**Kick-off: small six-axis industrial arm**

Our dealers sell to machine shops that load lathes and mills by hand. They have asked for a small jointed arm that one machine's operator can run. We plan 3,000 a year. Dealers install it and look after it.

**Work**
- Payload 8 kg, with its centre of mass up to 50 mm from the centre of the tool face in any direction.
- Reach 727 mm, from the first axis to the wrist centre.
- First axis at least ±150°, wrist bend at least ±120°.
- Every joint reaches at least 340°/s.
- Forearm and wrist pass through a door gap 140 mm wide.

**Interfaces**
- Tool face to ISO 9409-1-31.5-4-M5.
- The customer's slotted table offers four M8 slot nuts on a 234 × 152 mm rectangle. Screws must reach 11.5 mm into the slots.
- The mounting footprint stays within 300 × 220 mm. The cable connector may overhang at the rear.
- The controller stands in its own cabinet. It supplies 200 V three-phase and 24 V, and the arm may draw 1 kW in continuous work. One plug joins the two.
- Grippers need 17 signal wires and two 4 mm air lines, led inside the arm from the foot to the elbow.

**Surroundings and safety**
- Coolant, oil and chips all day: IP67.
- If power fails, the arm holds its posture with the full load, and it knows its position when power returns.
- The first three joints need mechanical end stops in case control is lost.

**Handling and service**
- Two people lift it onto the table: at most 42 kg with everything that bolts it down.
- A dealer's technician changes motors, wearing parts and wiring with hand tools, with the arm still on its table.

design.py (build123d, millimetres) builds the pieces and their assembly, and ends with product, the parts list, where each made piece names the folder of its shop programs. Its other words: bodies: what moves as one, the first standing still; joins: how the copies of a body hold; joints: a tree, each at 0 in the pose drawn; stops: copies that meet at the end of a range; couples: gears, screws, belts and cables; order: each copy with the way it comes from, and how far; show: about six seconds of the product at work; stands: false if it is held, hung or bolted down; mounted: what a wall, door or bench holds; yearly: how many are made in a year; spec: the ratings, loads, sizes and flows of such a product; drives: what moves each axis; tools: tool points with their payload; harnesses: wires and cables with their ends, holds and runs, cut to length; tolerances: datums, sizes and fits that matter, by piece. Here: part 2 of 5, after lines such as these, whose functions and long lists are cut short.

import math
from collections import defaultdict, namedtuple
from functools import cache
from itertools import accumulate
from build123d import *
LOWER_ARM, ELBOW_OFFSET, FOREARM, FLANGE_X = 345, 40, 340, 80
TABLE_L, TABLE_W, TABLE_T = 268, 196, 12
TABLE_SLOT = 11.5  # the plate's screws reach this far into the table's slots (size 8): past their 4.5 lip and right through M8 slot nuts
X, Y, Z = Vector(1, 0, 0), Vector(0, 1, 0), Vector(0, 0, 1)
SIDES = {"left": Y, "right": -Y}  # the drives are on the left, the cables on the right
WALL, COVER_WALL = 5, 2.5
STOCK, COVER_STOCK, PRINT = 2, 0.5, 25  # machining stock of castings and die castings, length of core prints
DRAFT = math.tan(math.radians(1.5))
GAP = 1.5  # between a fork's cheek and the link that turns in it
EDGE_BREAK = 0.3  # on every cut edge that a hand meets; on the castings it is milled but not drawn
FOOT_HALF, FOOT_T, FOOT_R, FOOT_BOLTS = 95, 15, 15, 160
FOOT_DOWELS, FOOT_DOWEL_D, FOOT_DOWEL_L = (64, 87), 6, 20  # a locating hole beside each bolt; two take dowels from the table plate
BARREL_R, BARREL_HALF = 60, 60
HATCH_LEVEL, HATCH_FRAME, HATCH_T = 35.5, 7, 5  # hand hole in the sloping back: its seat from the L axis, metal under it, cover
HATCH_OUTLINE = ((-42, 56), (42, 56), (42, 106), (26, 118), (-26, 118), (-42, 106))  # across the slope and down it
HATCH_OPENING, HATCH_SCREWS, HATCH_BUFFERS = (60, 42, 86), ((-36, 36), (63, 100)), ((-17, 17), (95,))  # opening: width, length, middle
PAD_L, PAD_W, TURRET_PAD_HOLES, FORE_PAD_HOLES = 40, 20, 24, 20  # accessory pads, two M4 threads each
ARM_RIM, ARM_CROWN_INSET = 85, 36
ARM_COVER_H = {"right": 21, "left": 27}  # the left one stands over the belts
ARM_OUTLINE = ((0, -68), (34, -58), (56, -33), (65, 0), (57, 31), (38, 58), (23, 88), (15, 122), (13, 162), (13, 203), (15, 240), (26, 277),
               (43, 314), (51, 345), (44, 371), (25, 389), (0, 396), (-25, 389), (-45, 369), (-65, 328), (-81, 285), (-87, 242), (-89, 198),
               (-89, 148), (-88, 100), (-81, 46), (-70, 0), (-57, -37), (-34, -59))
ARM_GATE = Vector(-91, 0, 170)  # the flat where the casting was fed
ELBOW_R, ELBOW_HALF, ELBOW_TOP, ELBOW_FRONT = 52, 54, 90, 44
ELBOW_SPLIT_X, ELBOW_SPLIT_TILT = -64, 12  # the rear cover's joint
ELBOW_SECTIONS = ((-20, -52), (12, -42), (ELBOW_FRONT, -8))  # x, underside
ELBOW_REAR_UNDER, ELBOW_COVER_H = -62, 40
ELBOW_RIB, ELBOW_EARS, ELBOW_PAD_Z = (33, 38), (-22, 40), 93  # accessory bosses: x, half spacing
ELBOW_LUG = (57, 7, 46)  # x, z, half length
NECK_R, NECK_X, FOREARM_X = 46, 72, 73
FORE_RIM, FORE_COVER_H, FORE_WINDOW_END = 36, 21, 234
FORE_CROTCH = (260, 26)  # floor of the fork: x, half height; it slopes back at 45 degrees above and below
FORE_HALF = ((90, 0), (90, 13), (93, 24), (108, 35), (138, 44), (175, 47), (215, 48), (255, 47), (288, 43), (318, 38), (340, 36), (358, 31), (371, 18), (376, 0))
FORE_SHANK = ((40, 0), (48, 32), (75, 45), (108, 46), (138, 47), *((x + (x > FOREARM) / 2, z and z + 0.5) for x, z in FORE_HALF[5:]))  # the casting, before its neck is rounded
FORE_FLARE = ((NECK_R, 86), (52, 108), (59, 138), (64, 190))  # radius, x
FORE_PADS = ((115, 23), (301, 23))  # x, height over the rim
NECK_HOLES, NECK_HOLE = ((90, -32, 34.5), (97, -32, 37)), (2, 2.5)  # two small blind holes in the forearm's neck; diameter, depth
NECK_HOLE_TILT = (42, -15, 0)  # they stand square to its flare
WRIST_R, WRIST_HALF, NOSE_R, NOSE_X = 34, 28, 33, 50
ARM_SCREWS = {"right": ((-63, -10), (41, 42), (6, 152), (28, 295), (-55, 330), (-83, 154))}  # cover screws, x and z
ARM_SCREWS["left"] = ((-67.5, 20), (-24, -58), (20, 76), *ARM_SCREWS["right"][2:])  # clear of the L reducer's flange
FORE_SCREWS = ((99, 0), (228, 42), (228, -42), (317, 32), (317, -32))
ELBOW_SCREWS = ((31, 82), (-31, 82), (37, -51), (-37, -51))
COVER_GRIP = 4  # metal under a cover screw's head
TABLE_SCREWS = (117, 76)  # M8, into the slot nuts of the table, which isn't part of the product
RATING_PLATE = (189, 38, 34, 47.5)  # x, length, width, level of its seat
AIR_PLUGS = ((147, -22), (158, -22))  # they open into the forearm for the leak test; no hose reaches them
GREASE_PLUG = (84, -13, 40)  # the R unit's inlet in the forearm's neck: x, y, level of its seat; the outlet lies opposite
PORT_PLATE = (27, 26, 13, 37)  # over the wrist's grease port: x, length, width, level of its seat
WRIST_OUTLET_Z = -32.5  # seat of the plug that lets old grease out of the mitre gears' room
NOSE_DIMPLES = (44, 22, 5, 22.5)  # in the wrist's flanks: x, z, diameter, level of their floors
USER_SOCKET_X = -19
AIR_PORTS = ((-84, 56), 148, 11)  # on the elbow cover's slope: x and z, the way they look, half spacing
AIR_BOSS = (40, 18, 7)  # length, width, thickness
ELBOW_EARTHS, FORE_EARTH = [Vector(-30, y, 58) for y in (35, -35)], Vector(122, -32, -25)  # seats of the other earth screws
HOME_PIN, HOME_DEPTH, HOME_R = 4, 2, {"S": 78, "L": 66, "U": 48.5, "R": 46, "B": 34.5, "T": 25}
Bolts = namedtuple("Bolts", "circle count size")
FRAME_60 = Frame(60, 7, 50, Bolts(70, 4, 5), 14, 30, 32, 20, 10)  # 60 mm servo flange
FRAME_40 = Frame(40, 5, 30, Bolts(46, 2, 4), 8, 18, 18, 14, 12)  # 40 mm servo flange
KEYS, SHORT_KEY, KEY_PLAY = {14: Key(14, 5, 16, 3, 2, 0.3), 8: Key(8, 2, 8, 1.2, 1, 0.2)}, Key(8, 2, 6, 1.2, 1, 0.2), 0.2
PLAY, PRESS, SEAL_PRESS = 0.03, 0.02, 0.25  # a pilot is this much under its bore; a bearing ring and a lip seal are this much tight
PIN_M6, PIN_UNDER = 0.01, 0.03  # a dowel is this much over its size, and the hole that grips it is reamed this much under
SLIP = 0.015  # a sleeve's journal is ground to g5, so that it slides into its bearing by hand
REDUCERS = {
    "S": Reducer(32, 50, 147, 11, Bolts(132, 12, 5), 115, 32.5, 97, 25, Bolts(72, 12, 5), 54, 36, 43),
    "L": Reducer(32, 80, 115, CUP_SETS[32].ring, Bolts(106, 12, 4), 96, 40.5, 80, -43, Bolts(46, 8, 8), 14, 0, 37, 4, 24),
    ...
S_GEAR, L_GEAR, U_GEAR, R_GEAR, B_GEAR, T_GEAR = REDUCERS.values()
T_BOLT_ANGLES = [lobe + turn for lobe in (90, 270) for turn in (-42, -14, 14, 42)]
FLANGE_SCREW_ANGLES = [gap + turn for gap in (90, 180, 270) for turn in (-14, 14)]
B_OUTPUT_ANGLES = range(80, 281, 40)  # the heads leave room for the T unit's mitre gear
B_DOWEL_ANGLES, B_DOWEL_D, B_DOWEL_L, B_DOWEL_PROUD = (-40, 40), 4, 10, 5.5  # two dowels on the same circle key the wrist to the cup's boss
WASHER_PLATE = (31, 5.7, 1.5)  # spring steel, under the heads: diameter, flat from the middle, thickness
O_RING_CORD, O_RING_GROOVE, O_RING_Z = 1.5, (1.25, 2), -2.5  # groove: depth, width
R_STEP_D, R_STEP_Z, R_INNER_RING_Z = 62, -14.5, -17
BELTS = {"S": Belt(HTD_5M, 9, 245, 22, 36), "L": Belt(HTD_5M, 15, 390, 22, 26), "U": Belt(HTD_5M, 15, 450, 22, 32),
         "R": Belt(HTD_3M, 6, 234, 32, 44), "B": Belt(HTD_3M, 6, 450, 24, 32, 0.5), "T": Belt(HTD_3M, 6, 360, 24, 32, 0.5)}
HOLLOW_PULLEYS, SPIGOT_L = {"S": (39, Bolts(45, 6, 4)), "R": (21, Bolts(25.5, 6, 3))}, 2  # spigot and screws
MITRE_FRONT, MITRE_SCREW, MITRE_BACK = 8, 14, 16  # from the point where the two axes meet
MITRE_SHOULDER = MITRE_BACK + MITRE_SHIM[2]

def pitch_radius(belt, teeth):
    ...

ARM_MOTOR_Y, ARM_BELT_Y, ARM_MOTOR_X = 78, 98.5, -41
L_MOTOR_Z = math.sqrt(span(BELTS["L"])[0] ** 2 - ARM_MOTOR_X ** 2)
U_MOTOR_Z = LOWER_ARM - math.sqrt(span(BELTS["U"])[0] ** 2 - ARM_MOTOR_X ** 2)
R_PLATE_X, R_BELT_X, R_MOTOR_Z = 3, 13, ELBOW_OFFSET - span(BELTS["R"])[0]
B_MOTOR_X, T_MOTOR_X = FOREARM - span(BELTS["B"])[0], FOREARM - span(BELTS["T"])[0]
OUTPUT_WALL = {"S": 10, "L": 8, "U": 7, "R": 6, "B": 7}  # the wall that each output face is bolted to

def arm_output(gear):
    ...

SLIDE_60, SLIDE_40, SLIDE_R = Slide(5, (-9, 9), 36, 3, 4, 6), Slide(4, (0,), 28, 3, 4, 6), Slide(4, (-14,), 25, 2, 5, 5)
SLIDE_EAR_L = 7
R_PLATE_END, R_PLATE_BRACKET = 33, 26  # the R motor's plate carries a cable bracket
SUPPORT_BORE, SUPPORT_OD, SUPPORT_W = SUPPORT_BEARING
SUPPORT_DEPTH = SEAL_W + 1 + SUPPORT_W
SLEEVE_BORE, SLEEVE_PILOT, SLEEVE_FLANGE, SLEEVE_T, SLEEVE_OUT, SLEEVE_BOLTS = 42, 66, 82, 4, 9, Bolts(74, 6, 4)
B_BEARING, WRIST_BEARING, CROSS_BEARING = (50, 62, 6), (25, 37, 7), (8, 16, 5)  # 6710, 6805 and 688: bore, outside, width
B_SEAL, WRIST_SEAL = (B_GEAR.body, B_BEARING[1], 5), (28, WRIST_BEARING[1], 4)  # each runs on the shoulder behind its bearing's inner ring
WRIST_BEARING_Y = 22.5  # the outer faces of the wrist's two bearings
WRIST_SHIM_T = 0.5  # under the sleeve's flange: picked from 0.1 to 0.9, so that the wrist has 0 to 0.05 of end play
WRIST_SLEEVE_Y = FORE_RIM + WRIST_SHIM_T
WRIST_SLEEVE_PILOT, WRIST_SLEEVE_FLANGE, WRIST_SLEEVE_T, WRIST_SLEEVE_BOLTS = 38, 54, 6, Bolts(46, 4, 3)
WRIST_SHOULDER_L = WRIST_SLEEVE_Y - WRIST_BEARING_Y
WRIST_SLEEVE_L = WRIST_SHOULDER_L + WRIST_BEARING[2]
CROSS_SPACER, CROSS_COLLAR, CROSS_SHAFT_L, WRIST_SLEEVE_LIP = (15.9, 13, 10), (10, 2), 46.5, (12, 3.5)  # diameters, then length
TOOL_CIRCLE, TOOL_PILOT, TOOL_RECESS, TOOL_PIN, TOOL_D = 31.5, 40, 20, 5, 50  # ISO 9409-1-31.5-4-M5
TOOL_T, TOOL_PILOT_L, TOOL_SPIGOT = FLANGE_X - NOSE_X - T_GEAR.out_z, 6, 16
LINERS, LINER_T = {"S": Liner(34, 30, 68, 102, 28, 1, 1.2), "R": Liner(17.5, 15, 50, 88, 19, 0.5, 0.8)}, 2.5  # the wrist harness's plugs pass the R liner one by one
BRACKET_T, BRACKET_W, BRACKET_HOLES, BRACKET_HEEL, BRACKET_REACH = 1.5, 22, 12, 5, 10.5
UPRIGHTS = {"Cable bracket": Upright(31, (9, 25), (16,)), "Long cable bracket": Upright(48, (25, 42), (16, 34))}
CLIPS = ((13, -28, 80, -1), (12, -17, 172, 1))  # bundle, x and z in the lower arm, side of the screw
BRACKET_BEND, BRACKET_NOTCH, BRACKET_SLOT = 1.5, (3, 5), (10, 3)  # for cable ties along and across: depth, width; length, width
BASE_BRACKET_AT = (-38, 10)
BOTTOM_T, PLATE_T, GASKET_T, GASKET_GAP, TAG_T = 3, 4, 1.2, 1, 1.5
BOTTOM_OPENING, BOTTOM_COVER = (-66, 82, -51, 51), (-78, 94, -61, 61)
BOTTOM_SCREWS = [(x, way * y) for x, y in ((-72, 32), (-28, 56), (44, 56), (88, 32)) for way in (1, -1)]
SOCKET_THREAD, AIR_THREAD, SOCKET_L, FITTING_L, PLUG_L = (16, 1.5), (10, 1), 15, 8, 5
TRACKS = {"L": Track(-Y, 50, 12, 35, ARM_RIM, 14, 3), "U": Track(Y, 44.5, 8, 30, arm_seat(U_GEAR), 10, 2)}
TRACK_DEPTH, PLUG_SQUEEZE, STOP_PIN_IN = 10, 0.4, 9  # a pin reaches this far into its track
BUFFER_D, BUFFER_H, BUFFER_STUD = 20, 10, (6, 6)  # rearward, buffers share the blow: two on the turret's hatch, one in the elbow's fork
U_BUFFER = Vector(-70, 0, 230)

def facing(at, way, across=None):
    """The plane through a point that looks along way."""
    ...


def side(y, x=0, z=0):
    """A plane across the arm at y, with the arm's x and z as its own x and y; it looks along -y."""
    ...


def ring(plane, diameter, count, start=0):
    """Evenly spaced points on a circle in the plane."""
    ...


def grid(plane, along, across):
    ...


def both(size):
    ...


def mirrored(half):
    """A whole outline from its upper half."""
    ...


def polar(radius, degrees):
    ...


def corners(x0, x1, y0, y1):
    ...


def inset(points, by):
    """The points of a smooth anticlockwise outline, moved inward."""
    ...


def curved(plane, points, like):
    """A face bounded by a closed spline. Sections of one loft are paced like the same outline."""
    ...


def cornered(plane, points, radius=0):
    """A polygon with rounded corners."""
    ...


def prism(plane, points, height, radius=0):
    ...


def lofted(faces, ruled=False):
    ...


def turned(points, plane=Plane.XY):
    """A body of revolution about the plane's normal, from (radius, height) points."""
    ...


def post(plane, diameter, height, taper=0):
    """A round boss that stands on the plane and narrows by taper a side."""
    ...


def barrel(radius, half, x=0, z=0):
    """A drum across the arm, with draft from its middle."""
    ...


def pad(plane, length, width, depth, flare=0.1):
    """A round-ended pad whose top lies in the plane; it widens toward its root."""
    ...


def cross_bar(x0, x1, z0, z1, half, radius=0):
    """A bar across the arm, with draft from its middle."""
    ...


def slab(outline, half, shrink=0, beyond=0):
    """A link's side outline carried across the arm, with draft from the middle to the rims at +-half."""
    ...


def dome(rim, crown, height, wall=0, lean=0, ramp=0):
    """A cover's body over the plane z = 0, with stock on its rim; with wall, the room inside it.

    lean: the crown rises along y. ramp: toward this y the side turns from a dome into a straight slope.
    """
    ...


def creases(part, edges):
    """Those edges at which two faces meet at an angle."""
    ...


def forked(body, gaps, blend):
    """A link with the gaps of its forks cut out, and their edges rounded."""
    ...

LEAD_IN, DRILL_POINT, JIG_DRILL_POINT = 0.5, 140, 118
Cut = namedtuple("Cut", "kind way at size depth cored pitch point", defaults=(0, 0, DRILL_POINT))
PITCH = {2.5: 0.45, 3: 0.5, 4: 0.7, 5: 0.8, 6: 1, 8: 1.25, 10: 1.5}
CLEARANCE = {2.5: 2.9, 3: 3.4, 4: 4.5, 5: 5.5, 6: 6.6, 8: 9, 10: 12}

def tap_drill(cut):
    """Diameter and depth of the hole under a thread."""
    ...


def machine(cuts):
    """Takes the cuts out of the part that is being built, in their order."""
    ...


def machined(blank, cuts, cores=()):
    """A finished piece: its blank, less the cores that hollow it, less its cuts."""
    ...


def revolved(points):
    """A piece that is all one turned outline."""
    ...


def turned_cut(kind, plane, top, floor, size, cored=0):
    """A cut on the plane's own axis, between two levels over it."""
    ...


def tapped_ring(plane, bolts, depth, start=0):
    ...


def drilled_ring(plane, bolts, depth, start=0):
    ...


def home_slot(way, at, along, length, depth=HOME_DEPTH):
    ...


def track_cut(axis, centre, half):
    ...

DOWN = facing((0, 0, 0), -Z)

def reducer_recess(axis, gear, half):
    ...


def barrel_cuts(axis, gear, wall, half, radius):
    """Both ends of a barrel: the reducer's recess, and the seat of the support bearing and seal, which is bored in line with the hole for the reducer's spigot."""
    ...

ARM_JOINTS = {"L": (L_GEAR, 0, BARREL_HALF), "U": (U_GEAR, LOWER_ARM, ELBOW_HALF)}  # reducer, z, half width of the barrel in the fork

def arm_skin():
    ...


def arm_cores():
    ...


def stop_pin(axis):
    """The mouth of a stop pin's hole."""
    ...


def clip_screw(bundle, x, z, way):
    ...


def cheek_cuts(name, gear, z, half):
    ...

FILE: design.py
ARM_CUTS = {
    **{f"{name} rim": Cut("face", way, [Vector(-13, 0, 164) + way * (ARM_RIM + STOCK)], (164, 470, 0), STOCK) for name, way in SIDES.items()},
    **{f"{name} cover threads": Cut("tap", way, [Vector(x, 0, z) + way * ARM_RIM for x, z in ARM_SCREWS[name]], 4, 9.5) for name, way in SIDES.items()},
    **cheek_cuts("L", *ARM_JOINTS["L"]),
    **cheek_cuts("U", *ARM_JOINTS["U"]),
    "motor plate seats": Cut("pocket", Y, [(ARM_MOTOR_X, ARM_MOTOR_Y + STOCK, z) for z in (L_MOTOR_Z, U_MOTOR_Z)], (85, 39, 4), STOCK),
    **{f"{name} motor plate threads": Cut("tap", Y, grid(facing((ARM_MOTOR_X, ARM_MOTOR_Y, z), Y), both(SLIDE_60.across), SLIDE_60.along), 4, 10.5)
       for name, z in (("L", L_MOTOR_Z), ("U", U_MOTOR_Z))},
    "gate mark": Cut("face", Y, [ARM_GATE + Vector(-10, 12, 0)], (20, 100, 0), 24),
    "clip seats": Cut("spot", -Y, [clip_screw(*clip) - Y * STOCK for clip in CLIPS], 18, STOCK),
    "clip threads": Cut("tap", -Y, [clip_screw(*clip) for clip in CLIPS], 4, 8),
    "U stop pin seat": Cut("spot", Y, [stop_pin("U") + Y * STOCK], TRACKS["U"].pin + 4, STOCK),
    **{f"{axis} stop pin hole": Cut("ream", track.way, [stop_pin(axis)], track.pin - PIN_UNDER, track.seat - ARM_JOINTS[axis][2]) for axis, track in TRACKS.items()},
    "buffer seat": Cut("spot", Z, [U_BUFFER + Z * 4], BUFFER_D + 2, 4),
    "buffer thread": Cut("tap", Z, [U_BUFFER], BUFFER_STUD[0], 12.5),
    "L home slot": home_slot(-Z, (0, BARREL_HALF + 3, -HOME_R["L"] - HOME_PIN), Y, 12, 1.5 * HOME_PIN),
    "U home slot": home_slot(Z, (0, -ELBOW_HALF - 2, LOWER_ARM + HOME_R["U"] + HOME_PIN), Y, 12, 1.5 * HOME_PIN),
}


def make_lower_arm():
    return machined(arm_skin(), ARM_CUTS, arm_cores())


# ---------------------------------------------------------------- elbow housing
def elbow_section(under):
    """The housing across the forearm, as (y, z): a narrow flat top over full flanks."""
    waist = (under + 70) / 2
    half = [(20, under + 1.2), (38, under + 4.5), (48, under + 15), (51, waist), (49, 55), (45, 74), (40.5, 84), (32, ELBOW_TOP - 2.2), (17, ELBOW_TOP - 0.6)]
    return [(0, under), *half, (0, ELBOW_TOP), *((-y, z) for y, z in reversed(half))]


ELBOW_SPLIT = facing((ELBOW_SPLIT_X, 0, 0), side(0).from_local_coords(polar(1, 180 - ELBOW_SPLIT_TILT)), -Y)
ELBOW_RIM = [(y, z / math.cos(math.radians(ELBOW_SPLIT_TILT))) for y, z in elbow_section(ELBOW_REAR_UNDER)]
ELBOW_AXIS, ROLL_AXIS, ROLL_BACK = facing((0, 0, 0), Y), facing(Z * ELBOW_OFFSET, X), facing(Z * ELBOW_OFFSET, -X)
R_OUT_X = FOREARM_X - R_GEAR.out_z


def elbow_shell(wall, behind, front):
    rear = curved(facing(ELBOW_SPLIT.offset(behind).origin, -ELBOW_SPLIT.z_dir), inset(ELBOW_RIM, wall), ELBOW_RIM)
    return lofted([rear, *(curved(Plane.YZ.offset(min(x, front)), inset(elbow_section(under), wall), ELBOW_RIM) for x, under in ELBOW_SECTIONS)])


@cache
def elbow_skin():
    lug_x, lug_z, lug_half = ELBOW_LUG
    with BuildPart() as skin:
        add(elbow_shell(0, STOCK, ELBOW_FRONT))
        flanks = skin.faces().sort_by(SortBy.AREA)[-1]
        add(prism(Plane.XY.offset(-ELBOW_R), [(ELBOW_FRONT - 0.1, 0), (ELBOW_FRONT - 2, -60), (60, 0), (ELBOW_FRONT - 2, 60)], 150), mode=Mode.SUBTRACT)  # draft
        add(barrel(ELBOW_R, ELBOW_HALF + STOCK))
        with BuildSketch(Plane.XY.offset(ELBOW_OFFSET)):  # the neck flares into the housing
            with BuildLine():
                Polyline((ELBOW_FRONT, NECK_R + 3), (ELBOW_FRONT - 6, NECK_R - 5), (ELBOW_FRONT - 6, 0), (NECK_X + STOCK, 0),
                         (NECK_X + STOCK, NECK_R), (ELBOW_FRONT + 11, NECK_R))
                TangentArc((ELBOW_FRONT + 11, NECK_R), (ELBOW_FRONT, NECK_R + 3), tangent=(-1, 0))
            make_face()
        revolve(axis=Axis(ROLL_AXIS.origin, X))
        rib = cross_bar(ELBOW_RIB[0] - 8, ELBOW_RIB[0] + 8, ELBOW_PAD_Z - 36, ELBOW_PAD_Z + 1, ELBOW_RIB[1] + 8)
        add(rib.fillet(7, [e for e in rib.edges().filter_by(Axis.Z) if abs(e.center().Y) > 1]))
        for way in (1, -1):
            add(pad(facing((ELBOW_EARS[0], way * (ELBOW_EARS[1] - 3), ELBOW_PAD_Z), Z, Y), 17, 12, 28, 0.01))
        roots = [e for e in skin.edges().filter_by_position(Axis.X, ELBOW_EARS[0] - 12, ELBOW_RIB[0] + 9) if e.center().Z > ELBOW_R + 4 and flanks.distance_to(e @ 0.5) < 0.01]
        fillet(creases(skin.part, roots), 2)
        lug = cross_bar(lug_x - 12, lug_x + 10, lug_z - 9, lug_z + 14, lug_half, 6)
        add(lug.fillet(3, [e for e in lug.edges() if abs(e.center().Y) > lug_half - 1]))
    return skin.part


@cache
def elbow_cores():
    drive_wall, opening = arm_output(U_GEAR) - OUTPUT_WALL["U"] - STOCK, SUPPORT_OD - 4 - 2 * STOCK
    with BuildPart() as room:
        add(elbow_shell(WALL, STOCK, R_OUT_X - OUTPUT_WALL["R"] - STOCK - 6))
        extrude(room.faces().sort_by(Axis.X)[0], PRINT, dir=ELBOW_SPLIT.z_dir)
        add(post(side(ELBOW_HALF - 12), 2 * (ELBOW_R - WALL), 2 * ELBOW_HALF - 24))
        add(post(ELBOW_AXIS.offset(drive_wall), 2 * ELBOW_R - 6, 30), mode=Mode.SUBTRACT)
        add(post(ELBOW_AXIS.offset(ELBOW_HALF - TRACK_DEPTH - 4), 2 * ELBOW_R + 2, 30), mode=Mode.SUBTRACT)
        add([pad(facing(at + Vector(-STOCK, math.copysign(5, at.Y)), -X), 20, 10, 14, 0) for at in ELBOW_EARTHS], mode=Mode.SUBTRACT)
        add(post(side(SUPPORT_DEPTH + 4 - ELBOW_HALF), SUPPORT_OD + 9, 30), mode=Mode.SUBTRACT)
        add(post(side(-20), opening, ELBOW_HALF + PRINT - 20))
        for way in (1, -1):  # ledges for the motor plate
            ledge = corners(*sorted((way * (SLIDE_R.across - 6), way * ELBOW_HALF)), -ELBOW_R, R_MOTOR_Z + SLIDE_R.along[0] + 5)
            add(prism(Plane.YZ.offset(R_PLATE_X - STOCK), ledge, 8 + STOCK, 2), mode=Mode.SUBTRACT)
        add([post(facing(ELBOW_SPLIT.from_local_coords((u, v, STOCK)), -ELBOW_SPLIT.z_dir), 11, 17) for u, v in ELBOW_SCREWS], mode=Mode.SUBTRACT)
        neck_r, hole_r = R_GEAR.flange / 2 + 0.5 - STOCK, R_GEAR.shaft / 2 + 1.5 - STOCK
        add(turned([(0, 30), (29, 30), (27, R_OUT_X - OUTPUT_WALL["R"] - STOCK), (hole_r, R_OUT_X - OUTPUT_WALL["R"] - STOCK), (hole_r, R_OUT_X + 4),
                    (R_GEAR.body / 2 - 1, R_OUT_X + 4), (R_GEAR.body / 2 - 1, NECK_X - 8), (neck_r, NECK_X - 8), (neck_r, NECK_X + PRINT), (0, NECK_X + PRINT)], ROLL_AXIS))
    return [room.part, reducer_recess(ELBOW_AXIS, U_GEAR, ELBOW_HALF)]


USER_SEAT_Z = ELBOW_TOP - 1
ELBOW_CUTS = {
    **barrel_cuts(ELBOW_AXIS, U_GEAR, OUTPUT_WALL["U"], ELBOW_HALF, ELBOW_R),
    "neck": turned_cut("face", ROLL_AXIS, NECK_X + STOCK, NECK_X, (100, 100, 0)),
    "flange room": turned_cut("pocket", ROLL_AXIS, NECK_X, NECK_X - 10, R_GEAR.flange + 1, R_GEAR.body - 2),
    "reducer room": turned_cut("pocket", ROLL_AXIS, NECK_X - 10, R_OUT_X + 2, R_GEAR.body + 2, R_GEAR.shaft - 1),
    "roll output pilot": turned_cut("bore", ROLL_AXIS, R_OUT_X + 2, R_OUT_X, R_GEAR.out_d, R_GEAR.shaft - 1),
    "shaft opening": turned_cut("pocket", ROLL_AXIS, R_OUT_X, R_OUT_X - OUTPUT_WALL["R"] - STOCK - 1, R_GEAR.shaft + 3, R_GEAR.shaft - 1),
    "roll output holes": drilled_ring(ROLL_AXIS.offset(R_OUT_X), R_GEAR.out_bolts, OUTPUT_WALL["R"] + STOCK),
    "roll screw seat": turned_cut("spot", ROLL_BACK, OUTPUT_WALL["R"] + STOCK - R_OUT_X, OUTPUT_WALL["R"] - R_OUT_X, 50),
    "motor ledges": Cut("pocket", -X, [(R_PLATE_X - STOCK, 0, R_MOTOR_Z + SLIDE_R.along[0] + 2)], (61, 26, 9), STOCK),
    "motor plate threads": Cut("tap", -X, [(R_PLATE_X, y, R_MOTOR_Z + SLIDE_R.along[0]) for y in both(SLIDE_R.across)], SLIDE_R.screw, 10.5),
    "socket seat": Cut("spot", Z, [(USER_SOCKET_X, 0, USER_SEAT_Z + 2)], 24, 2),
    "socket thread": Cut("tap", Z, [(USER_SOCKET_X, 0, USER_SEAT_Z)], SOCKET_THREAD[0], 8, pitch=SOCKET_THREAD[1]),
    "accessory face": Cut("face", Z, [(ELBOW_RIB[0], 0, ELBOW_PAD_Z + STOCK)], (20, 100, 0), STOCK),
    "accessory threads": Cut("tap", Z, [(x, y, ELBOW_PAD_Z) for x, half in (ELBOW_RIB, ELBOW_EARS) for y in both(half)], 4, 6),
    "stop track": track_cut("U", ELBOW_AXIS.origin, ELBOW_HALF),
    "U home hole": Cut("ream", -Y, [(0, -ELBOW_HALF, HOME_R["U"])], HOME_PIN, WALL),
    "R home slot": home_slot(X, (NECK_X, HOME_R["R"], ELBOW_OFFSET), Y, 12),
    "earth seats": Cut("spot", -X, [at - X * STOCK for at in ELBOW_EARTHS], 12, STOCK),
    "earth threads": Cut("tap", -X, ELBOW_EARTHS, 4, 9),
    "cover rim": Cut("face", ELBOW_SPLIT.z_dir, [ELBOW_SPLIT.from_local_coords((0, 14, STOCK + 0.5))], (110, 164, 0), STOCK + 0.5),
    "cover threads": Cut("tap", ELBOW_SPLIT.z_dir, [ELBOW_SPLIT.from_local_coords(at) for at in ELBOW_SCREWS], 4, 7.5),
}


def make_elbow_housing():
    return machined(elbow_skin(), ELBOW_CUTS, elbow_cores())


# ---------------------------------------------------------------- forearm
FORE_OUTLINE = mirrored(FORE_HALF)
BEND_AXIS, BEND_BACK = facing(X * FOREARM, Y), facing(X * FOREARM, -Y)


def forearm_body(wall, half, start):
    """A flat-sided shank that a flared round neck runs into."""
    flare = [(x, radius - wall) for radius, x in FORE_FLARE]
    with BuildPart() as body:
        with BuildSketch():
            with BuildLine():
                Polyline(flare[0], (FOREARM_X - STOCK, flare[0][1]), (FOREARM_X - STOCK, 0), (FOREARM + 50, 0), (FOREARM + 50, flare[-1][1]), flare[-1])
                Spline(*flare)
            make_face()
        revolve(axis=Axis.X)
        add(slab(mirrored(FORE_SHANK), FORE_RIM, wall, NECK_R + 2 - FORE_RIM), mode=Mode.INTERSECT)
        for way in (Y, -Y):  # flats for the covers
            loft([cornered(facing(way * (half + up), way), corners(start - up * DRAFT, FOREARM + 60, *both(70))) for up in (0, 30)], mode=Mode.SUBTRACT)
    return body.part


def crotch_line(wall, reach):
    """The fork's floor seen from the side, wall deep in the metal, between z = -reach and reach."""
    x, half = FORE_CROTCH[0] - wall, FORE_CROTCH[1] - wall * math.tan(math.pi / 8)
    return [(x + half - reach, -reach), (x, -half), (x, half), (x + half - reach, reach)]


def wrist_gap(wall=0):
    """The room between the forearm's cheeks; with wall, some metal round it too."""
    half, reach, end = WRIST_HALF + GAP + wall, 70, FOREARM + 60
    with BuildPart() as gap:
        with BuildSketch(side(half)) as outline:
            Polygon((end, -reach), (end, reach), *crotch_line(wall, reach)[::-1], align=None)
            fillet([v for v in outline.vertices() if abs(v.Y) < reach - 1], 12 - wall)
        extrude(amount=2 * half, dir=-Y)
        fillet([e for e in gap.edges() if abs(e.center().Y) > half - 1 and e.center().X < FORE_CROTCH[0] + 1], 3 + wall)
    return gap.part


@cache
def forearm_skin():
    return forked(forearm_body(0, FORE_RIM + STOCK, FORE_HALF[0][0] + 1), [wrist_gap()], 2)


@cache
def forearm_cores():
    start = FOREARM_X + R_GEAR.depth + 1
    window = [(106, 0), (106, 25), (138, 37), (175, 41), (FORE_WINDOW_END, 41), (FORE_WINDOW_END, 0)]
    with BuildPart() as room:
        add(forearm_body(WALL, FORE_RIM - WALL, 0))
        add(prism(side(FORE_RIM), [(start, -70), *crotch_line(WALL, 70), (start, 70)], 2 * FORE_RIM), mode=Mode.INTERSECT)
        add(prism(side(FORE_RIM + PRINT), [at for at in mirrored(window) if at[1]], 2 * (FORE_RIM + PRINT), 6))
        add([post(facing(Vector(x, 0, z) + way * (FORE_RIM + STOCK), -way), 11, 15) for x, z in FORE_SCREWS[1:3] for way in (Y, -Y)], mode=Mode.SUBTRACT)
        for x, way in ((B_MOTOR_X, Y), (T_MOTOR_X, -Y)):
            add(post(facing(X * FORE_SCREWS[0][0] + way * 26, way), 12, 10), mode=Mode.SUBTRACT)
            for up in (1, -1):  # ledges for the motor plates
                ledge = corners(-9, 9, *sorted((up * (SLIDE_40.across - 5), up * 60)))
                add(prism(facing(X * x + way * (FORE_RIM - 9), way), ledge, 9 + STOCK, 3), mode=Mode.SUBTRACT)
        add(pad(facing(FORE_EARTH - Vector(0, STOCK, 8), -Y, Z), 26, 10, 10, 0), mode=Mode.SUBTRACT)
        for bore, end in ((R_GEAR.body, FOREARM_X - R_STEP_Z - STOCK), (R_STEP_D, start)):
            add(post(Plane.YZ.offset(FOREARM_X - PRINT), bore - 2 * STOCK, end - FOREARM_X + PRINT))
    return [room.part]


ROOT, NECK_HOLE_WAY = facing((0, 0, 0), -X), Plane(Rot(*NECK_HOLE_TILT)).z_dir
R_PORTS = {name: (Z * up, Vector(GREASE_PLUG[0], up * GREASE_PLUG[1], up * GREASE_PLUG[2])) for name, up in (("inlet", 1), ("outlet", -1))}
RATING_SCREWS = (both(RATING_PLATE[1] / 2 - 4), both(RATING_PLATE[2] / 2 - 4))

FOREARM_CUTS = {
    **{f"{name} neck step": Cut("pocket", way, [X * (FORE_HALF[0][0] + 10) + way * (FORE_RIM + 12)], (22, 110, 10), 12 - STOCK) for name, way in SIDES.items()},
    **{f"{name} rim": Cut("pocket", way, [X * (FORE_HALF[0][0] + 149) + way * (FORE_RIM + STOCK)], (300, 110, 10), STOCK) for name, way in SIDES.items()},
    **{f"{name} cover threads": Cut("tap", way, [Vector(x, 0, z) + way * FORE_RIM for x, z in FORE_SCREWS], 3, 7.5) for name, way in SIDES.items()},
    **{f"{name} motor plate threads": Cut("tap", way, grid(facing(X * x + way * FORE_RIM, way), SLIDE_40.along, both(SLIDE_40.across)), 4, 10.5)
       for name, x, way in (("B", B_MOTOR_X, Y), ("T", T_MOTOR_X, -Y))},
    "B reducer bore": turned_cut("bore", BEND_AXIS, FORE_RIM, WRIST_HALF, B_GEAR.body),
    "B flange threads": tapped_ring(BEND_AXIS.offset(FORE_RIM), B_GEAR.bolts, 7.5),
    "sleeve bore": turned_cut("bore", BEND_BACK, FORE_RIM, WRIST_HALF, WRIST_SLEEVE_PILOT),
    "sleeve threads": tapped_ring(BEND_BACK.offset(FORE_RIM), WRIST_SLEEVE_BOLTS, 8),
    "root": turned_cut("face", ROOT, STOCK - FOREARM_X, -FOREARM_X, (100, 100, 0)),
    "R reducer bore": turned_cut("bore", ROOT, -FOREARM_X, R_STEP_Z - FOREARM_X, R_GEAR.body, R_STEP_D - 2 * STOCK),
    "R reducer step": turned_cut("bore", ROOT, R_STEP_Z - FOREARM_X, -FOREARM_X - R_GEAR.depth - STOCK, R_STEP_D, R_STEP_D - 2 * STOCK),
    "R flange threads": tapped_ring(ROOT.offset(-FOREARM_X), R_GEAR.bolts, 6),
    "rating plate seat": Cut("pocket", Z, [(RATING_PLATE[0], 0, RATING_PLATE[3] + 3)], (RATING_PLATE[1] + 2, RATING_PLATE[2] + 2, 4), 3),
    "rating plate threads": Cut("tap", Z, grid(facing((RATING_PLATE[0], 0, RATING_PLATE[3]), Z), *RATING_SCREWS), 3, 6.5),
    "air plug seats": Cut("spot", Z, [(x, y, 50) for x, y in AIR_PLUGS], 8, 3),
    "air plug threads": Cut("tap", Z, [(x, y, 47) for x, y in AIR_PLUGS], 5, 7),
    **{f"grease {name} seat": Cut("spot", way, [at + way * 7], 8, 7) for name, (way, at) in R_PORTS.items()},
    **{f"grease {name} thread": Cut("tap", way, [at], 4, 13.5) for name, (way, at) in R_PORTS.items()},
    "neck holes": Cut("drill", NECK_HOLE_WAY, [Vector(at) + NECK_HOLE_WAY for at in NECK_HOLES], NECK_HOLE[0], NECK_HOLE[1] + 1, point=JIG_DRILL_POINT),
    "earth seat": Cut("spot", -Y, [FORE_EARTH - Y * 4], 12, 4),
    "earth thread": Cut("tap", -Y, [FORE_EARTH], 4, 10.5),
    "R home slot": home_slot(-X, (FOREARM_X, HOME_R["R"], 0), Y, 12),
    "B home slot": home_slot(Z, (FOREARM, WRIST_HALF + GAP, HOME_R["B"] + HOME_PIN), Y, 9, 1.5 * HOME_PIN),
}


def make_forearm():
    return machined(forearm_skin(), FOREARM_CUTS, forearm_cores())


# ---------------------------------------------------------------- wrist housing
def flatted(radius, half=WRIST_HALF):
    """A disc with two flats, narrow enough to swing into the fork."""
    with BuildSketch() as outline:
        Circle(radius)
        Rectangle(2 * half, 2 * radius + 2, mode=Mode.INTERSECT)
    return outline.face()


@cache
def wrist_skin():
    port_x, port_l, port_w, port_z = PORT_PLATE
    with BuildPart() as skin:
        add(barrel(WRIST_R, WRIST_HALF + STOCK))
        extrude(Plane.YZ * flatted(NOSE_R, WRIST_HALF + STOCK), NOSE_X + STOCK, dir=X)
        add(cross_bar(port_x - port_l / 2, port_x + port_l / 2, NOSE_R - 6, port_z + STOCK, port_w / 2 + 1, 1.5))
    return skin.part


B_OUT_Y = FORE_RIM + B_GEAR.out_z
B_SEAT_Y, WRIST_SEAT_Y = (WRIST_BEARING_Y - size[2] for size in (B_BEARING, WRIST_BEARING))  # shoulders of the two bearings' outer rings
GEAR_ROOM, GEAR_WAY = 32, 24  # bores round the two mitre gears


@cache
def wrist_cores():
    floor, nose_r, step = B_OUT_Y - OUTPUT_WALL["B"] - STOCK, T_GEAR.body / 2 - STOCK, NOSE_X - T_GEAR.depth + 1
    with BuildPart() as room:
        add(post(side(floor), GEAR_ROOM - 2 * STOCK, floor + WRIST_HALF + PRINT))
        add(turned([(0, MITRE_FRONT - 4), (GEAR_WAY / 2 - 5, MITRE_FRONT - 4), (GEAR_WAY / 2, MITRE_FRONT), (GEAR_WAY / 2, step), (nose_r, step),
                    (nose_r, NOSE_X + PRINT), (0, NOSE_X + PRINT)], Plane.YZ))
    return [room.part]


def b_output_holes(plane, angles=B_OUTPUT_ANGLES):
    return [plane.from_local_coords(polar(B_GEAR.out_bolts.circle / 2, angle)) for angle in angles]


WRIST_DRIVE, WRIST_IDLE = facing((0, 0, 0), Y), facing((0, 0, 0), -Y)
PORT_SCREWS = both(PORT_PLATE[1] / 2 - 4)
WRIST_CUTS = {
    **{f"{name} side": Cut("face", way, [X * 9 + way * (WRIST_HALF + STOCK)], (92, 72, 0), STOCK) for name, way in SIDES.items()},
    "drive bearing seat": turned_cut("bore", WRIST_DRIVE, WRIST_HALF, B_SEAT_Y, B_BEARING[1] - PRESS),
    "reducer recess": turned_cut("pocket", WRIST_DRIVE, B_SEAT_Y, B_OUT_Y, B_BEARING[1] - 3),
    "output pilot": turned_cut("bore", WRIST_DRIVE, B_OUT_Y, B_OUT_Y - OUTPUT_WALL["B"] - STOCK - 0.5, B_GEAR.spigot),
    "output holes": Cut("drill", Y, b_output_holes(WRIST_DRIVE.offset(B_OUT_Y)), CLEARANCE[B_GEAR.out_bolts.size], OUTPUT_WALL["B"] + STOCK + 0.5),
    "dowel holes": Cut("ream", Y, b_output_holes(WRIST_DRIVE.offset(B_OUT_Y), B_DOWEL_ANGLES), B_DOWEL_D - PRESS, OUTPUT_WALL["B"] + STOCK + 0.5),
    "gear room": turned_cut("pocket", WRIST_IDLE, WRIST_HALF, OUTPUT_WALL["B"] - B_OUT_Y, GEAR_ROOM, GEAR_ROOM - 2 * STOCK),
    "bearing seat": turned_cut("bore", WRIST_IDLE, WRIST_HALF, WRIST_SEAT_Y, WRIST_BEARING[1] - PRESS, GEAR_ROOM),
    "nose": turned_cut("face", Plane.YZ, NOSE_X + STOCK, NOSE_X, (70, 70, 0)),
    "T reducer bore": turned_cut("bore", Plane.YZ, NOSE_X, NOSE_X - T_GEAR.depth - 1, T_GEAR.body, GEAR_WAY),
    "T flange threads": Cut("tap", X, [(NOSE_X, *polar(T_GEAR.bolts.circle / 2, angle)) for angle in T_BOLT_ANGLES], T_GEAR.bolts.size, 7),
    "port plate seat": Cut("face", Z, [(PORT_PLATE[0], 0, PORT_PLATE[3] + 3)], (PORT_PLATE[1] + 4, 20, 0), 3),
    "port plate threads": Cut("tap", Z, [(PORT_PLATE[0] + x, 0, PORT_PLATE[3]) for x in PORT_SCREWS], 3, 5.5),
    "grease port": Cut("drill", Z, [(PORT_PLATE[0], 0, PORT_PLATE[3])], 3.3, PORT_PLATE[3] - GEAR_WAY / 2 + 1),
    "grease port thread": Cut("tap", Z, [(PORT_PLATE[0], 0, PORT_PLATE[3])], 4, 8),
    "grease outlet seat": Cut("spot", -Z, [Z * (WRIST_OUTLET_Z - 3)], 9, 3),
    "grease outlet": Cut("drill", -Z, [Z * WRIST_OUTLET_Z], 4.2, 1 - WRIST_OUTLET_Z - GEAR_ROOM / 2),
    "grease outlet thread": Cut("tap", -Z, [Z * WRIST_OUTLET_Z], 5, 7),
    "home slot": home_slot(Z, (0, WRIST_HALF - 2, HOME_R["B"] + HOME_PIN / 2), Y, 12, HOME_PIN),
    **{f"{name} dimples": Cut("spot", way, grid(facing(way * WRIST_HALF, way), NOSE_DIMPLES[:1], both(NOSE_DIMPLES[1])), NOSE_DIMPLES[2], WRIST_HALF - NOSE_DIMPLES[3])
       for name, way in SIDES.items()},
}


def make_wrist_housing():
    return machined(wrist_skin(), WRIST_CUTS, wrist_cores())


# ---------------------------------------------------------------- die-cast covers: the rim lies on z = 0
Cover = namedtuple("Cover", "shape screws size pads cuts")


def cover_cuts(rim, screws, size):
    (x0, x1), (y0, y1) = ((min(values), max(values)) for values in zip(*rim))
    return {"rim": Cut("face", -Z, [((x0 + x1) / 2, (y0 + y1) / 2, -COVER_STOCK)], (x1 - x0 + 6, y1 - y0 + 6, 0), COVER_STOCK),
            "screw holes": Cut("drill", -Z, [(x, y, 0) for x, y in screws], CLEARANCE[size], COVER_GRIP + 0.5)}


def arm_cover(name, hand):
    rim, screws = [(hand * x, z) for x, z in ARM_OUTLINE][::hand], [(hand * x, z) for x, z in ARM_SCREWS[name]]
    return Cover(dict(rim=rim, crown=inset(rim, ARM_CROWN_INSET), height=ARM_COVER_H[name]), screws, 4, (), cover_cuts(rim, screws, 4))


RIGHT_COVER, LEFT_COVER = arm_cover("right", 1), arm_cover("left", -1)
FORE_COVER = Cover(dict(rim=FORE_OUTLINE, crown=[(52 + 0.8 * x, 0.36 * z) for x, z in FORE_OUTLINE], height=FORE_COVER_H), FORE_SCREWS, 3, FORE_PADS, {
    **cover_cuts(FORE_OUTLINE, FORE_SCREWS, 3),
    "pad threads": Cut("tap", Z, [(x, y, top) for x, top in FORE_PADS for y in both(FORE_PAD_HOLES / 2)], 4, 8.5)})
AIR_FACE = Plane(ELBOW_SPLIT.location.inverse() * facing((AIR_PORTS[0][0], 0, AIR_PORTS[0][1]), side(0).from_local_coords(polar(1, AIR_PORTS[1]))).location)
ELBOW_COVER = Cover(dict(rim=ELBOW_RIM, crown=[(0.55 * u, 0.33 * v - 10) for u, v in ELBOW_RIM], height=ELBOW_COVER_H, lean=0.12, ramp=ELBOW_TOP), ELBOW_SCREWS, 4, (), {
    **cover_cuts(ELBOW_RIM, ELBOW_SCREWS, 4),
    "air port seats": Cut("spot", AIR_FACE.z_dir, grid(AIR_FACE.offset(1), both(AIR_PORTS[2]), (0,)), 16, 1),
    "air port threads": Cut("tap", AIR_FACE.z_dir, grid(AIR_FACE, both(AIR_PORTS[2]), (0,)), AIR_THREAD[0], AIR_BOSS[2] + 2.5, pitch=AIR_THREAD[1])})


def cover_skin(cover):
    """The outside, with its pads and the wells of its screws."""
    height, well = cover.shape["height"], 1.5 * cover.size + 2.5
    with BuildPart() as skin:
        add(dome(**cover.shape))
        for x, top in cover.pads:
            boss = pad(facing((x, 0, top), Z, Y), PAD_L - 2, PAD_W - 3, 10)
            add(boss.fillet(1.2, boss.edges().group_by(Axis.Z)[-1]))
        if cover is ELBOW_COVER:
            add(pad(AIR_FACE.offset(COVER_STOCK), *AIR_BOSS, 0.6))
        for x, y in cover.screws:
            if cover is ELBOW_COVER and y < 0:  # these two wells lie so near the edge that they are open to it
                outward = Vector(x, y).normalized()
                add(pad(facing(Vector(x, y, COVER_GRIP) + outward * well / 2, -Z, outward), 2 * well, well, height, 1 / 30), mode=Mode.SUBTRACT)
            else:
                add(post(facing((x, y, COVER_GRIP), Z), well, height, -height / 30), mode=Mode.SUBTRACT)
    return skin.part


def cover_room(cover):
    """The inside, which follows the pads, less a boss round each screw."""
    height, boss = cover.shape["height"] + 6, 1.5 * cover.size + 6
    with BuildPart() as room:
        add(dome(**cover.shape, wall=COVER_WALL))
        if cover is FORE_COVER:  # the rear pad stands on the slope, and the rear screw's boss is webbed to the wall
            add(pad(facing((cover.pads[0][0], 0, FORE_COVER_H - COVER_WALL + 0.5), Z, Y), PAD_L - 9, PAD_W - 9, 8))
            add(post(facing((cover.screws[0][0] - 4, 0, -1), Z), boss - 1, height, -height / 30), mode=Mode.SUBTRACT)
        add([post(facing((x, y, -1), Z), boss, height, -height / 30) for x, y in cover.screws], mode=Mode.SUBTRACT)
        if cover is ELBOW_COVER:
            add(pad(facing(AIR_FACE.offset(-AIR_BOSS[2]).origin, -AIR_FACE.z_dir, AIR_FACE.x_dir), *AIR_BOSS, 0.6), mode=Mode.SUBTRACT)
    return room.solids().sort_by(SortBy.VOLUME)[-1]


def die_cast_cover(cover):
    return machined(cover_skin(cover), cover.cuts, [cover_room(cover)])


def make_right_arm_cover():
    return die_cast_cover(RIGHT_COVER)


def make_left_arm_cover():
    return die_cast_cover(LEFT_COVER)


def make_elbow_cover():
    return die_cast_cover(ELBOW_COVER)


@cache
def make_forearm_cover():
    return die_cast_cover(FORE_COVER)


# ---------------------------------------------------------------- turned and moulded pieces; each seats on z = 0
TOP = Plane.XY


def ring_groove(radius, level=O_RING_Z):
    """The outline of the groove for an O-ring in a pilot, from below."""
    deep, wide = O_RING_GROOVE
    return [(radius - sunk, level + way * wide / 2) for sunk, way in ((0, -1), (deep, -1), (deep, 1), (0, 1))]


def sleeve(outside, inside, cuts):
    """A flanged journal. The last three points of its outside are the flange; its pilot takes an O-ring."""
    return machined(revolved([*outside[:-3], *ring_groove(outside[-3][0]), *outside[-3:], *inside[::-1]]), cuts)


SLEEVE_L, SLEEVE_PILOT_L = SLEEVE_OUT + SUPPORT_DEPTH, SLEEVE_OUT - GAP - 0.5
# Outlines are (radius, z), from the end that goes in first.
SLEEVE_OUTSIDE = [(SUPPORT_BORE / 2 - 0.7, -SLEEVE_L), ((SUPPORT_BORE - SLIP) / 2, 1.5 - SLEEVE_L), ((SUPPORT_BORE - SLIP) / 2, -SLEEVE_PILOT_L),
                  (SLEEVE_PILOT / 2 - LEAD_IN, -SLEEVE_PILOT_L), ((SLEEVE_PILOT - PLAY) / 2, LEAD_IN - SLEEVE_PILOT_L), ((SLEEVE_PILOT - PLAY) / 2, 0),
                  (SLEEVE_FLANGE / 2, 0), (SLEEVE_FLANGE / 2, SLEEVE_T)]
SLEEVE_INSIDE = [(SLEEVE_BORE / 2 + 1.5, -SLEEVE_L), (SLEEVE_BORE / 2, 2 - SLEEVE_L), (SLEEVE_BORE / 2, SLEEVE_T - 3), (SLEEVE_BORE / 2 + 3, SLEEVE_T)]
SLEEVE_CUTS = {"screw holes": drilled_ring(TOP.offset(SLEEVE_T), SLEEVE_BOLTS, SLEEVE_T),
               "jacking threads": tapped_ring(TOP.offset(SLEEVE_T), SLEEVE_BOLTS._replace(count=2), SLEEVE_T + 2, 90)}


def make_cable_sleeve():
    """Journal for the support bearing and seal of L and U; the harness runs through it"""
    return sleeve(SLEEVE_OUTSIDE, SLEEVE_INSIDE, SLEEVE_CUTS)


WRIST_PILOT_L, WRIST_JOURNAL = WRIST_SLEEVE_Y - WRIST_HALF - GAP - 0.5, WRIST_BEARING[0] - SLIP
WRIST_SLEEVE_OUTSIDE = [(WRIST_BEARING[0] / 2 - LEAD_IN, -WRIST_SLEEVE_L), (WRIST_JOURNAL / 2, 1 - WRIST_SLEEVE_L), (WRIST_JOURNAL / 2, -WRIST_SHOULDER_L),
                        (WRIST_SEAL[0] / 2 - 0.4, -WRIST_SHOULDER_L), (WRIST_SEAL[0] / 2, 1 - WRIST_SHOULDER_L), (WRIST_SEAL[0] / 2, -WRIST_PILOT_L),
                        (WRIST_SLEEVE_PILOT / 2 - LEAD_IN, -WRIST_PILOT_L), ((WRIST_SLEEVE_PILOT - PLAY) / 2, LEAD_IN - WRIST_PILOT_L),
                        ((WRIST_SLEEVE_PILOT - PLAY) / 2, 0), (WRIST_SLEEVE_FLANGE / 2, 0), (WRIST_SLEEVE_FLANGE / 2, WRIST_SLEEVE_T)]
LIP_Z = WRIST_SLEEVE_T - WRIST_SLEEVE_LIP[1]
WRIST_SLEEVE_INSIDE = [(CROSS_BEARING[1] / 2 + LEAD_IN, -WRIST_SLEEVE_L), ((CROSS_BEARING[1] - PRESS / 2) / 2, LEAD_IN - WRIST_SLEEVE_L),
                       ((CROSS_BEARING[1] - PRESS / 2) / 2, LIP_Z), (WRIST_SLEEVE_LIP[0] / 2, LIP_Z), (WRIST_SLEEVE_LIP[0] / 2, WRIST_SLEEVE_T)]
WRIST_SLEEVE_CUTS = {"screw holes": drilled_ring(TOP.offset(WRIST_SLEEVE_T), WRIST_SLEEVE_BOLTS, WRIST_SLEEVE_T),
                     "jacking threads": tapped_ring(TOP.offset(WRIST_SLEEVE_T), WRIST_SLEEVE_BOLTS._replace(count=2), WRIST_SLEEVE_T + 2, 45)}


def make_wrist_sleeve():
    """Carries the wrist's support bearing outside and the cross shaft's bearings and seal inside"""
    return sleeve(WRIST_SLEEVE_OUTSIDE, WRIST_SLEEVE_INSIDE, WRIST_SLEEVE_CUTS)


def make_wrist_shim():
    """Sets the end play of the wrist's two bearings; the sleeve's screws and jacking screws pass through it"""
    with BuildPart() as shim:
        with BuildSketch():
            Circle(WRIST_SLEEVE_FLANGE / 2)
            Circle(WRIST_SLEEVE_PILOT / 2 + 0.25, mode=Mode.SUBTRACT)
            with Locations(*((at.X, at.Y) for cut in WRIST_SLEEVE_CUTS.values() for at in cut.at)):
                Circle(CLEARANCE[WRIST_SLEEVE_BOLTS.size] / 2 + 0.2, mode=Mode.SUBTRACT)
        extrude(amount=WRIST_SHIM_T)
    return shim.part


def make_wrist_washer_plate():
    """Spreads the preload of the B output screws over the casting; its flat clears the T unit's mitre gear"""
    diameter, flat, thickness = WASHER_PLATE
    with BuildPart() as washer:
        with BuildSketch():
            Circle(diameter / 2)
            Polygon(*corners(flat, diameter, *both(diameter)), align=None, mode=Mode.SUBTRACT)
            with Locations(*b_output_holes(TOP)):
                Circle(CLEARANCE[B_GEAR.out_bolts.size] / 2, mode=Mode.SUBTRACT)
        extrude(amount=thickness)
    return washer.part


SPACER_OUTSIDE = [(CROSS_SPACER[0] / 2 - 0.3, 0), (CROSS_SPACER[0] / 2, 0.3), (CROSS_SPACER[0] / 2, CROSS_SPACER[2])]
SPACER_INSIDE = [(CROSS_SPACER[1] / 2, 0), (CROSS_SPACER[1] / 2, CROSS_SPACER[2])]


def make_bearing_spacer():
    return revolved(SPACER_OUTSIDE + SPACER_INSIDE[::-1])


def keyway(key, tip):
    """The key's seat, toward +x, near the shaft's end at z = tip."""
    return Cut("slot", X, [(key.shaft / 2, 0, tip - math.copysign(key.end + key.length / 2, tip))], (key.width, key.length), key.sunk)


CROSS_R, CROSS_START = CROSS_BEARING[0] / 2, MITRE_FRONT - MITRE_SHOULDER
CROSS_END, CROSS_SEAT_R = CROSS_START + CROSS_SHAFT_L, CROSS_R - PLAY / 2  # a sliding fit, bonded in its bearings with retaining compound
CROSS_OUTSIDE = [(CROSS_R - 0.4, CROSS_END), (CROSS_SEAT_R, CROSS_END - 0.7), (CROSS_SEAT_R, CROSS_COLLAR[1]), (CROSS_COLLAR[0] / 2, CROSS_COLLAR[1]),
                 (CROSS_COLLAR[0] / 2, 0), (CROSS_SEAT_R, 0), (CROSS_SEAT_R, CROSS_START + 0.7), (CROSS_R - 0.4, CROSS_START)]
CROSS_CUTS = {"gear keyway": keyway(SHORT_KEY, CROSS_START), "pulley keyway": keyway(SHORT_KEY, CROSS_END)}


def make_cross_shaft():
    """Takes the T drive along the B axis, from its pulley to the mitre gears"""
    return machined(revolved([(0, CROSS_END), *CROSS_OUTSIDE, (0, CROSS_START)]), CROSS_CUTS)


TOOL_FACE, TOOL_STEP, TOOL_RECESS_L, TOOL_SCREW_SINK = TOP.offset(TOOL_T), TOOL_T - TOOL_PILOT_L, 4, 4
TOOL_FRONT = [(TOOL_PILOT / 2 - LEAD_IN, TOOL_T), (TOOL_PILOT / 2, TOOL_T - LEAD_IN), (TOOL_PILOT / 2, TOOL_STEP), (TOOL_D / 2 - LEAD_IN, TOOL_STEP),
              (TOOL_D / 2, TOOL_STEP - LEAD_IN), (TOOL_D / 2, 0)]
TOOL_BACK = [(TOOL_SPIGOT / 2 - LEAD_IN, -SPIGOT_L), ((TOOL_SPIGOT - PLAY) / 2, LEAD_IN - SPIGOT_L), ((TOOL_SPIGOT - PLAY) / 2, 0)]
TOOL_INSIDE = [(TOOL_RECESS / 2 + LEAD_IN, TOOL_T), (TOOL_RECESS / 2, TOOL_T - LEAD_IN), (TOOL_RECESS / 2, TOOL_T - TOOL_RECESS_L), (0, TOOL_T - TOOL_RECESS_L)]
FLANGE_SCREWS = [polar(TOOL_CIRCLE / 2, angle) for angle in FLANGE_SCREW_ANGLES]
TOOL_CUTS = {
    "screw holes": Cut("drill", Z, [(*at, TOOL_T) for at in FLANGE_SCREWS], CLEARANCE[3], TOOL_T + 0.5),
    "counterbores": Cut("spot", Z, [(*at, TOOL_T) for at in FLANGE_SCREWS], 6, TOOL_SCREW_SINK),
    "tool threads": tapped_ring(TOOL_FACE, Bolts(TOOL_CIRCLE, 4, 5), TOOL_T + 2, 45),
    "pin hole": Cut("ream", Z, ring(TOOL_FACE, TOOL_CIRCLE, 1), TOOL_PIN, TOOL_T + 1),
    "home slot": home_slot(Z, (-HOME_R["T"] - HOME_PIN / 2, 0, TOOL_STEP), X, 2 * HOME_PIN, TOOL_STEP + 0.5),
}


def make_tool_flange():
    return machined(revolved([*TOOL_FRONT, *TOOL_BACK[::-1], (0, -SPIGOT_L), *TOOL_INSIDE[::-1]]), TOOL_CUTS)


def pulley_size(belt, teeth):
    """Radius over the teeth, and half their width."""
    return pitch_radius(belt, teeth) - belt.tooth.inside, belt.width / 2 + belt.edge


def toothed(belt, teeth, tip=0):
    """A pulley's section, with a groove toward +x. The bought pulleys' tips are drawn sharp"""
    radius, tooth = pulley_size(belt, teeth)[0], belt.tooth
    with BuildSketch() as section:
        Circle(radius)
        with PolarLocations(radius, teeth):
            SlotOverall(2 * tooth.depth, tooth.groove, mode=Mode.SUBTRACT)
        if tip:
            fillet([corner for corner in section.vertices() if Vector(corner).length > radius - tip], tip)
    return section.face()


def hollow_pulley_cuts(axis):
    width = BELTS[axis].width + 2 * BELTS[axis].edge
    return {"screw holes": drilled_ring(TOP.offset(width), HOLLOW_PULLEYS[axis][1], width)}


def hollow_pulley(axis):
    """Bolted to a hollow input shaft, so that the harness can pass through"""
    belt, bore, spigot = BELTS[axis], REDUCERS[axis].bore, HOLLOW_PULLEYS[axis][0]
    with BuildPart() as pulley:
        extrude(toothed(belt, belt.driven, belt.tooth.tip), belt.width + 2 * belt.edge, dir=Z)
        Cylinder((spigot - PLAY) / 2, 2 * SPIGOT_L)
        chamfer(pulley.edges().sort_by(Axis.Z)[0], 0.3)
        Hole(bore / 2)
        machine(hollow_pulley_cuts(axis))
    return pulley.part


def make_s_input_pulley():
    return hollow_pulley("S")


def make_r_input_pulley():
    return hollow_pulley("R")


def liner_screws(axis):
    return [(x, y) for x in both(LINERS[axis].screws) for y in both(BRACKET_HOLES / 2)]


def liner_skin(size):
    """Flange and tube, with draft and a round root."""
    slope = math.tan(math.radians(size.draft))
    with BuildPart() as skin:
        add(post(TOP, size.flange, LINER_T, LINER_T * slope))
        add(post(DOWN, size.outside, size.length - LINER_T, size.length * slope))
        fillet(skin.edges().filter_by(GeomType.CIRCLE).group_by(Axis.Z)[1].sort_by(SortBy.RADIUS)[0], size.root)
    return skin.part


def liner(axis):
    """Keeps the harness off the fast hollow shaft; its mouth is rounded by one wall more than its root"""
    size = LINERS[axis]
    with BuildPart() as tube:
        add(liner_skin(size))
        add(post(DOWN.offset(-LINER_T), size.bore, size.length, size.length * math.tan(math.radians(size.draft))), mode=Mode.SUBTRACT)
        fillet(tube.edges().group_by(Axis.Z)[-1].sort_by(SortBy.RADIUS)[0], size.root + (size.outside - size.bore) / 2)
        with Locations(*liner_screws(axis)):
            Hole(CLEARANCE[3] / 2)
    return tube.part


def make_s_cable_liner():
    return liner("S")


def make_r_cable_liner():
    return liner("R")


# ---------------------------------------------------------------- plates and sheet pieces
def plate(outline, thickness, cuts=None):
    with BuildPart() as piece:
        extrude(outline, thickness, dir=Z)
        machine(cuts or {})
    return piece.part


def tapped_through(thickness, points, size, pitch=0):
    return Cut("tap", Z, [(x, y, thickness) for x, y in points], size, thickness + 2.5 * (pitch or PITCH[size]), pitch=pitch)


def spread(length, width, x=0, y=0):
    """Four points on a rectangle."""
    return corners(x - length / 2, x + length / 2, y - width / 2, y + width / 2)


def holed(outline, points, diameter):
    with BuildSketch() as blank:
        add(outline)
        with Locations(*points):
            Circle(diameter / 2, mode=Mode.SUBTRACT)
    return blank.face()


TABLE_SCREW_L = 16
TABLE_SINK = TABLE_T + TABLE_SLOT - TABLE_SCREW_L
TABLE_HOLES = grid(TOP.offset(TABLE_T), *map(both, TABLE_SCREWS))
TABLE_CUTS = {"foot bolt threads": tapped_through(TABLE_T, spread(FOOT_BOLTS, FOOT_BOLTS), 10),
              "dowel holes": Cut("ream", Z, [(way * FOOT_DOWELS[0], way * FOOT_DOWELS[1], TABLE_T) for way in (1, -1)], FOOT_DOWEL_D - PRESS, TABLE_T + 1),
              "screw holes": Cut("drill", Z, TABLE_HOLES, CLEARANCE[8], TABLE_T + 0.5),
              "counterbores": Cut("spot", Z, TABLE_HOLES, 14, TABLE_SINK)}


def table_outline():
    return holed(cornered(TOP, spread(TABLE_L, TABLE_W), 2), spread(FOOT_BOLTS, FOOT_BOLTS), tap_drill(TABLE_CUTS["foot bolt threads"])[0])


def make_table_plate():
    with BuildPart() as table:
        add(plate(table_outline(), TABLE_T, TABLE_CUTS))
        under, *_, top = table.faces().sort_by(Axis.Z)
        mouths = top.inner_wires().group_by(SortBy.LENGTH)[-1]
        chamfer([*under.outer_wire().edges(), *top.outer_wire().edges(), *mouths.edges()], EDGE_BREAK)
    return table.part


def slide_outline(frame, slide, end=0):
    """A motor plate, whose slots let it slide along x to tension the belt; its pilot hole is bored afterwards"""
    half, low, high = frame.width / 2, min(slide.along) - SLIDE_EAR_L, max(slide.along) + SLIDE_EAR_L
    with BuildSketch() as outline:
        Polygon(*corners(min(low, -half), end or half, *both(half)), align=None)
        Polygon(*corners(low, high, *both(slide.across + slide.ear)), align=None)
        fillet(outline.vertices(), 4)
        Circle(frame.pilot / 2 - 0.4, mode=Mode.SUBTRACT)
        with Locations(*grid(TOP, slide.along, both(slide.across))):
            SlotCenterToCenter(slide.travel, CLEARANCE[slide.screw] + 0.3, mode=Mode.SUBTRACT)
    return outline.face()


def slide_cuts(frame, slide):
    return {"pilot": turned_cut("bore", TOP, slide.thickness, -0.5, frame.pilot, frame.pilot - 0.8),
            "motor threads": tapped_through(slide.thickness, [polar(frame.bolts.circle / 2, angle) for angle in range(45, 360, 90)], frame.bolts.size)}


R_PLATE_CUTS = {**slide_cuts(FRAME_40, SLIDE_R), "bracket threads": tapped_through(SLIDE_R.thickness, [(R_PLATE_BRACKET, y) for y in both(BRACKET_HOLES / 2)], 3)}


def roll_plate_outline():
    return slide_outline(FRAME_40, SLIDE_R, R_PLATE_END)


def make_large_motor_plate():
    return plate(slide_outline(FRAME_60, SLIDE_60), SLIDE_60.thickness, slide_cuts(FRAME_60, SLIDE_60))


def make_small_motor_plate():
    return plate(slide_outline(FRAME_40, SLIDE_40), SLIDE_40.thickness, slide_cuts(FRAME_40, SLIDE_40))


def make_roll_motor_plate():
    return plate(roll_plate_outline(), SLIDE_R.thickness, R_PLATE_CUTS)

def cable_bracket(upright):
    """Its screws stand on the y axis; the harness is tied to the upright's outer face at x = BRACKET_REACH"""
    inner, (notch_deep, notch_w) = BRACKET_REACH - BRACKET_T, BRACKET_NOTCH
    with BuildPart() as bracket:
        with BuildSketch(Plane.XZ) as section:
            Polygon((-BRACKET_HEEL, 0), (BRACKET_REACH, 0), (BRACKET_REACH, upright.height), (inner, upright.height), (inner, BRACKET_T), (-BRACKET_HEEL, BRACKET_T), align=None)
            fillet(section.vertices().sort_by_distance((inner, BRACKET_T, 0))[0], BRACKET_BEND)
            fillet(section.vertices().sort_by_distance((BRACKET_REACH, 0, 0))[0], BRACKET_BEND + BRACKET_T)
        extrude(amount=BRACKET_W / 2, both=True)
        with BuildSketch(Plane.YZ):
            with Locations(*((0, z) for z in upright.slots)):
                SlotOverall(*BRACKET_SLOT)
            with Locations(*((y, z) for y in both(BRACKET_W / 2) for z in upright.ties)):
                SlotOverall(2 * notch_deep, notch_w)
        extrude(amount=BRACKET_REACH, mode=Mode.SUBTRACT)
        with GridLocations(0, BRACKET_HOLES, 1, 2):
            Hole(CLEARANCE[3] / 2)
    return bracket.part


def make_cable_bracket():
    return cable_bracket(UPRIGHTS["Cable bracket"])


def make_long_cable_bracket():
    """Holds the arm's harness and the wrist's side by side, each in a tie of its own"""
    return cable_bracket(UPRIGHTS["Long cable bracket"])


BOTTOM_CUTS = {"bracket threads": tapped_through(BOTTOM_T, [(BASE_BRACKET_AT[0] + x, BASE_BRACKET_AT[1]) for x in both(BRACKET_HOLES / 2)], 3)}


def bottom_outline():
    return holed(cornered(TOP, corners(*BOTTOM_COVER), 8), BOTTOM_SCREWS, CLEARANCE[4])


def make_bottom_cover():
    return plate(bottom_outline(), BOTTOM_T, BOTTOM_CUTS)


def make_bottom_gasket():
    return plate(bottom_outline() - cornered(TOP, corners(*BOTTOM_OPENING), 10), GASKET_T)


HATCH_CUTS = {"buffer threads": tapped_through(HATCH_T, [(at.X, at.Y) for at in grid(TOP, *HATCH_BUFFERS)], BUFFER_STUD[0])}


def hatch_outline():
    return holed(cornered(TOP, HATCH_OUTLINE, 5), grid(TOP, *HATCH_SCREWS), CLEARANCE[4])


def make_turret_hatch():
    return plate(hatch_outline(), HATCH_T, HATCH_CUTS)
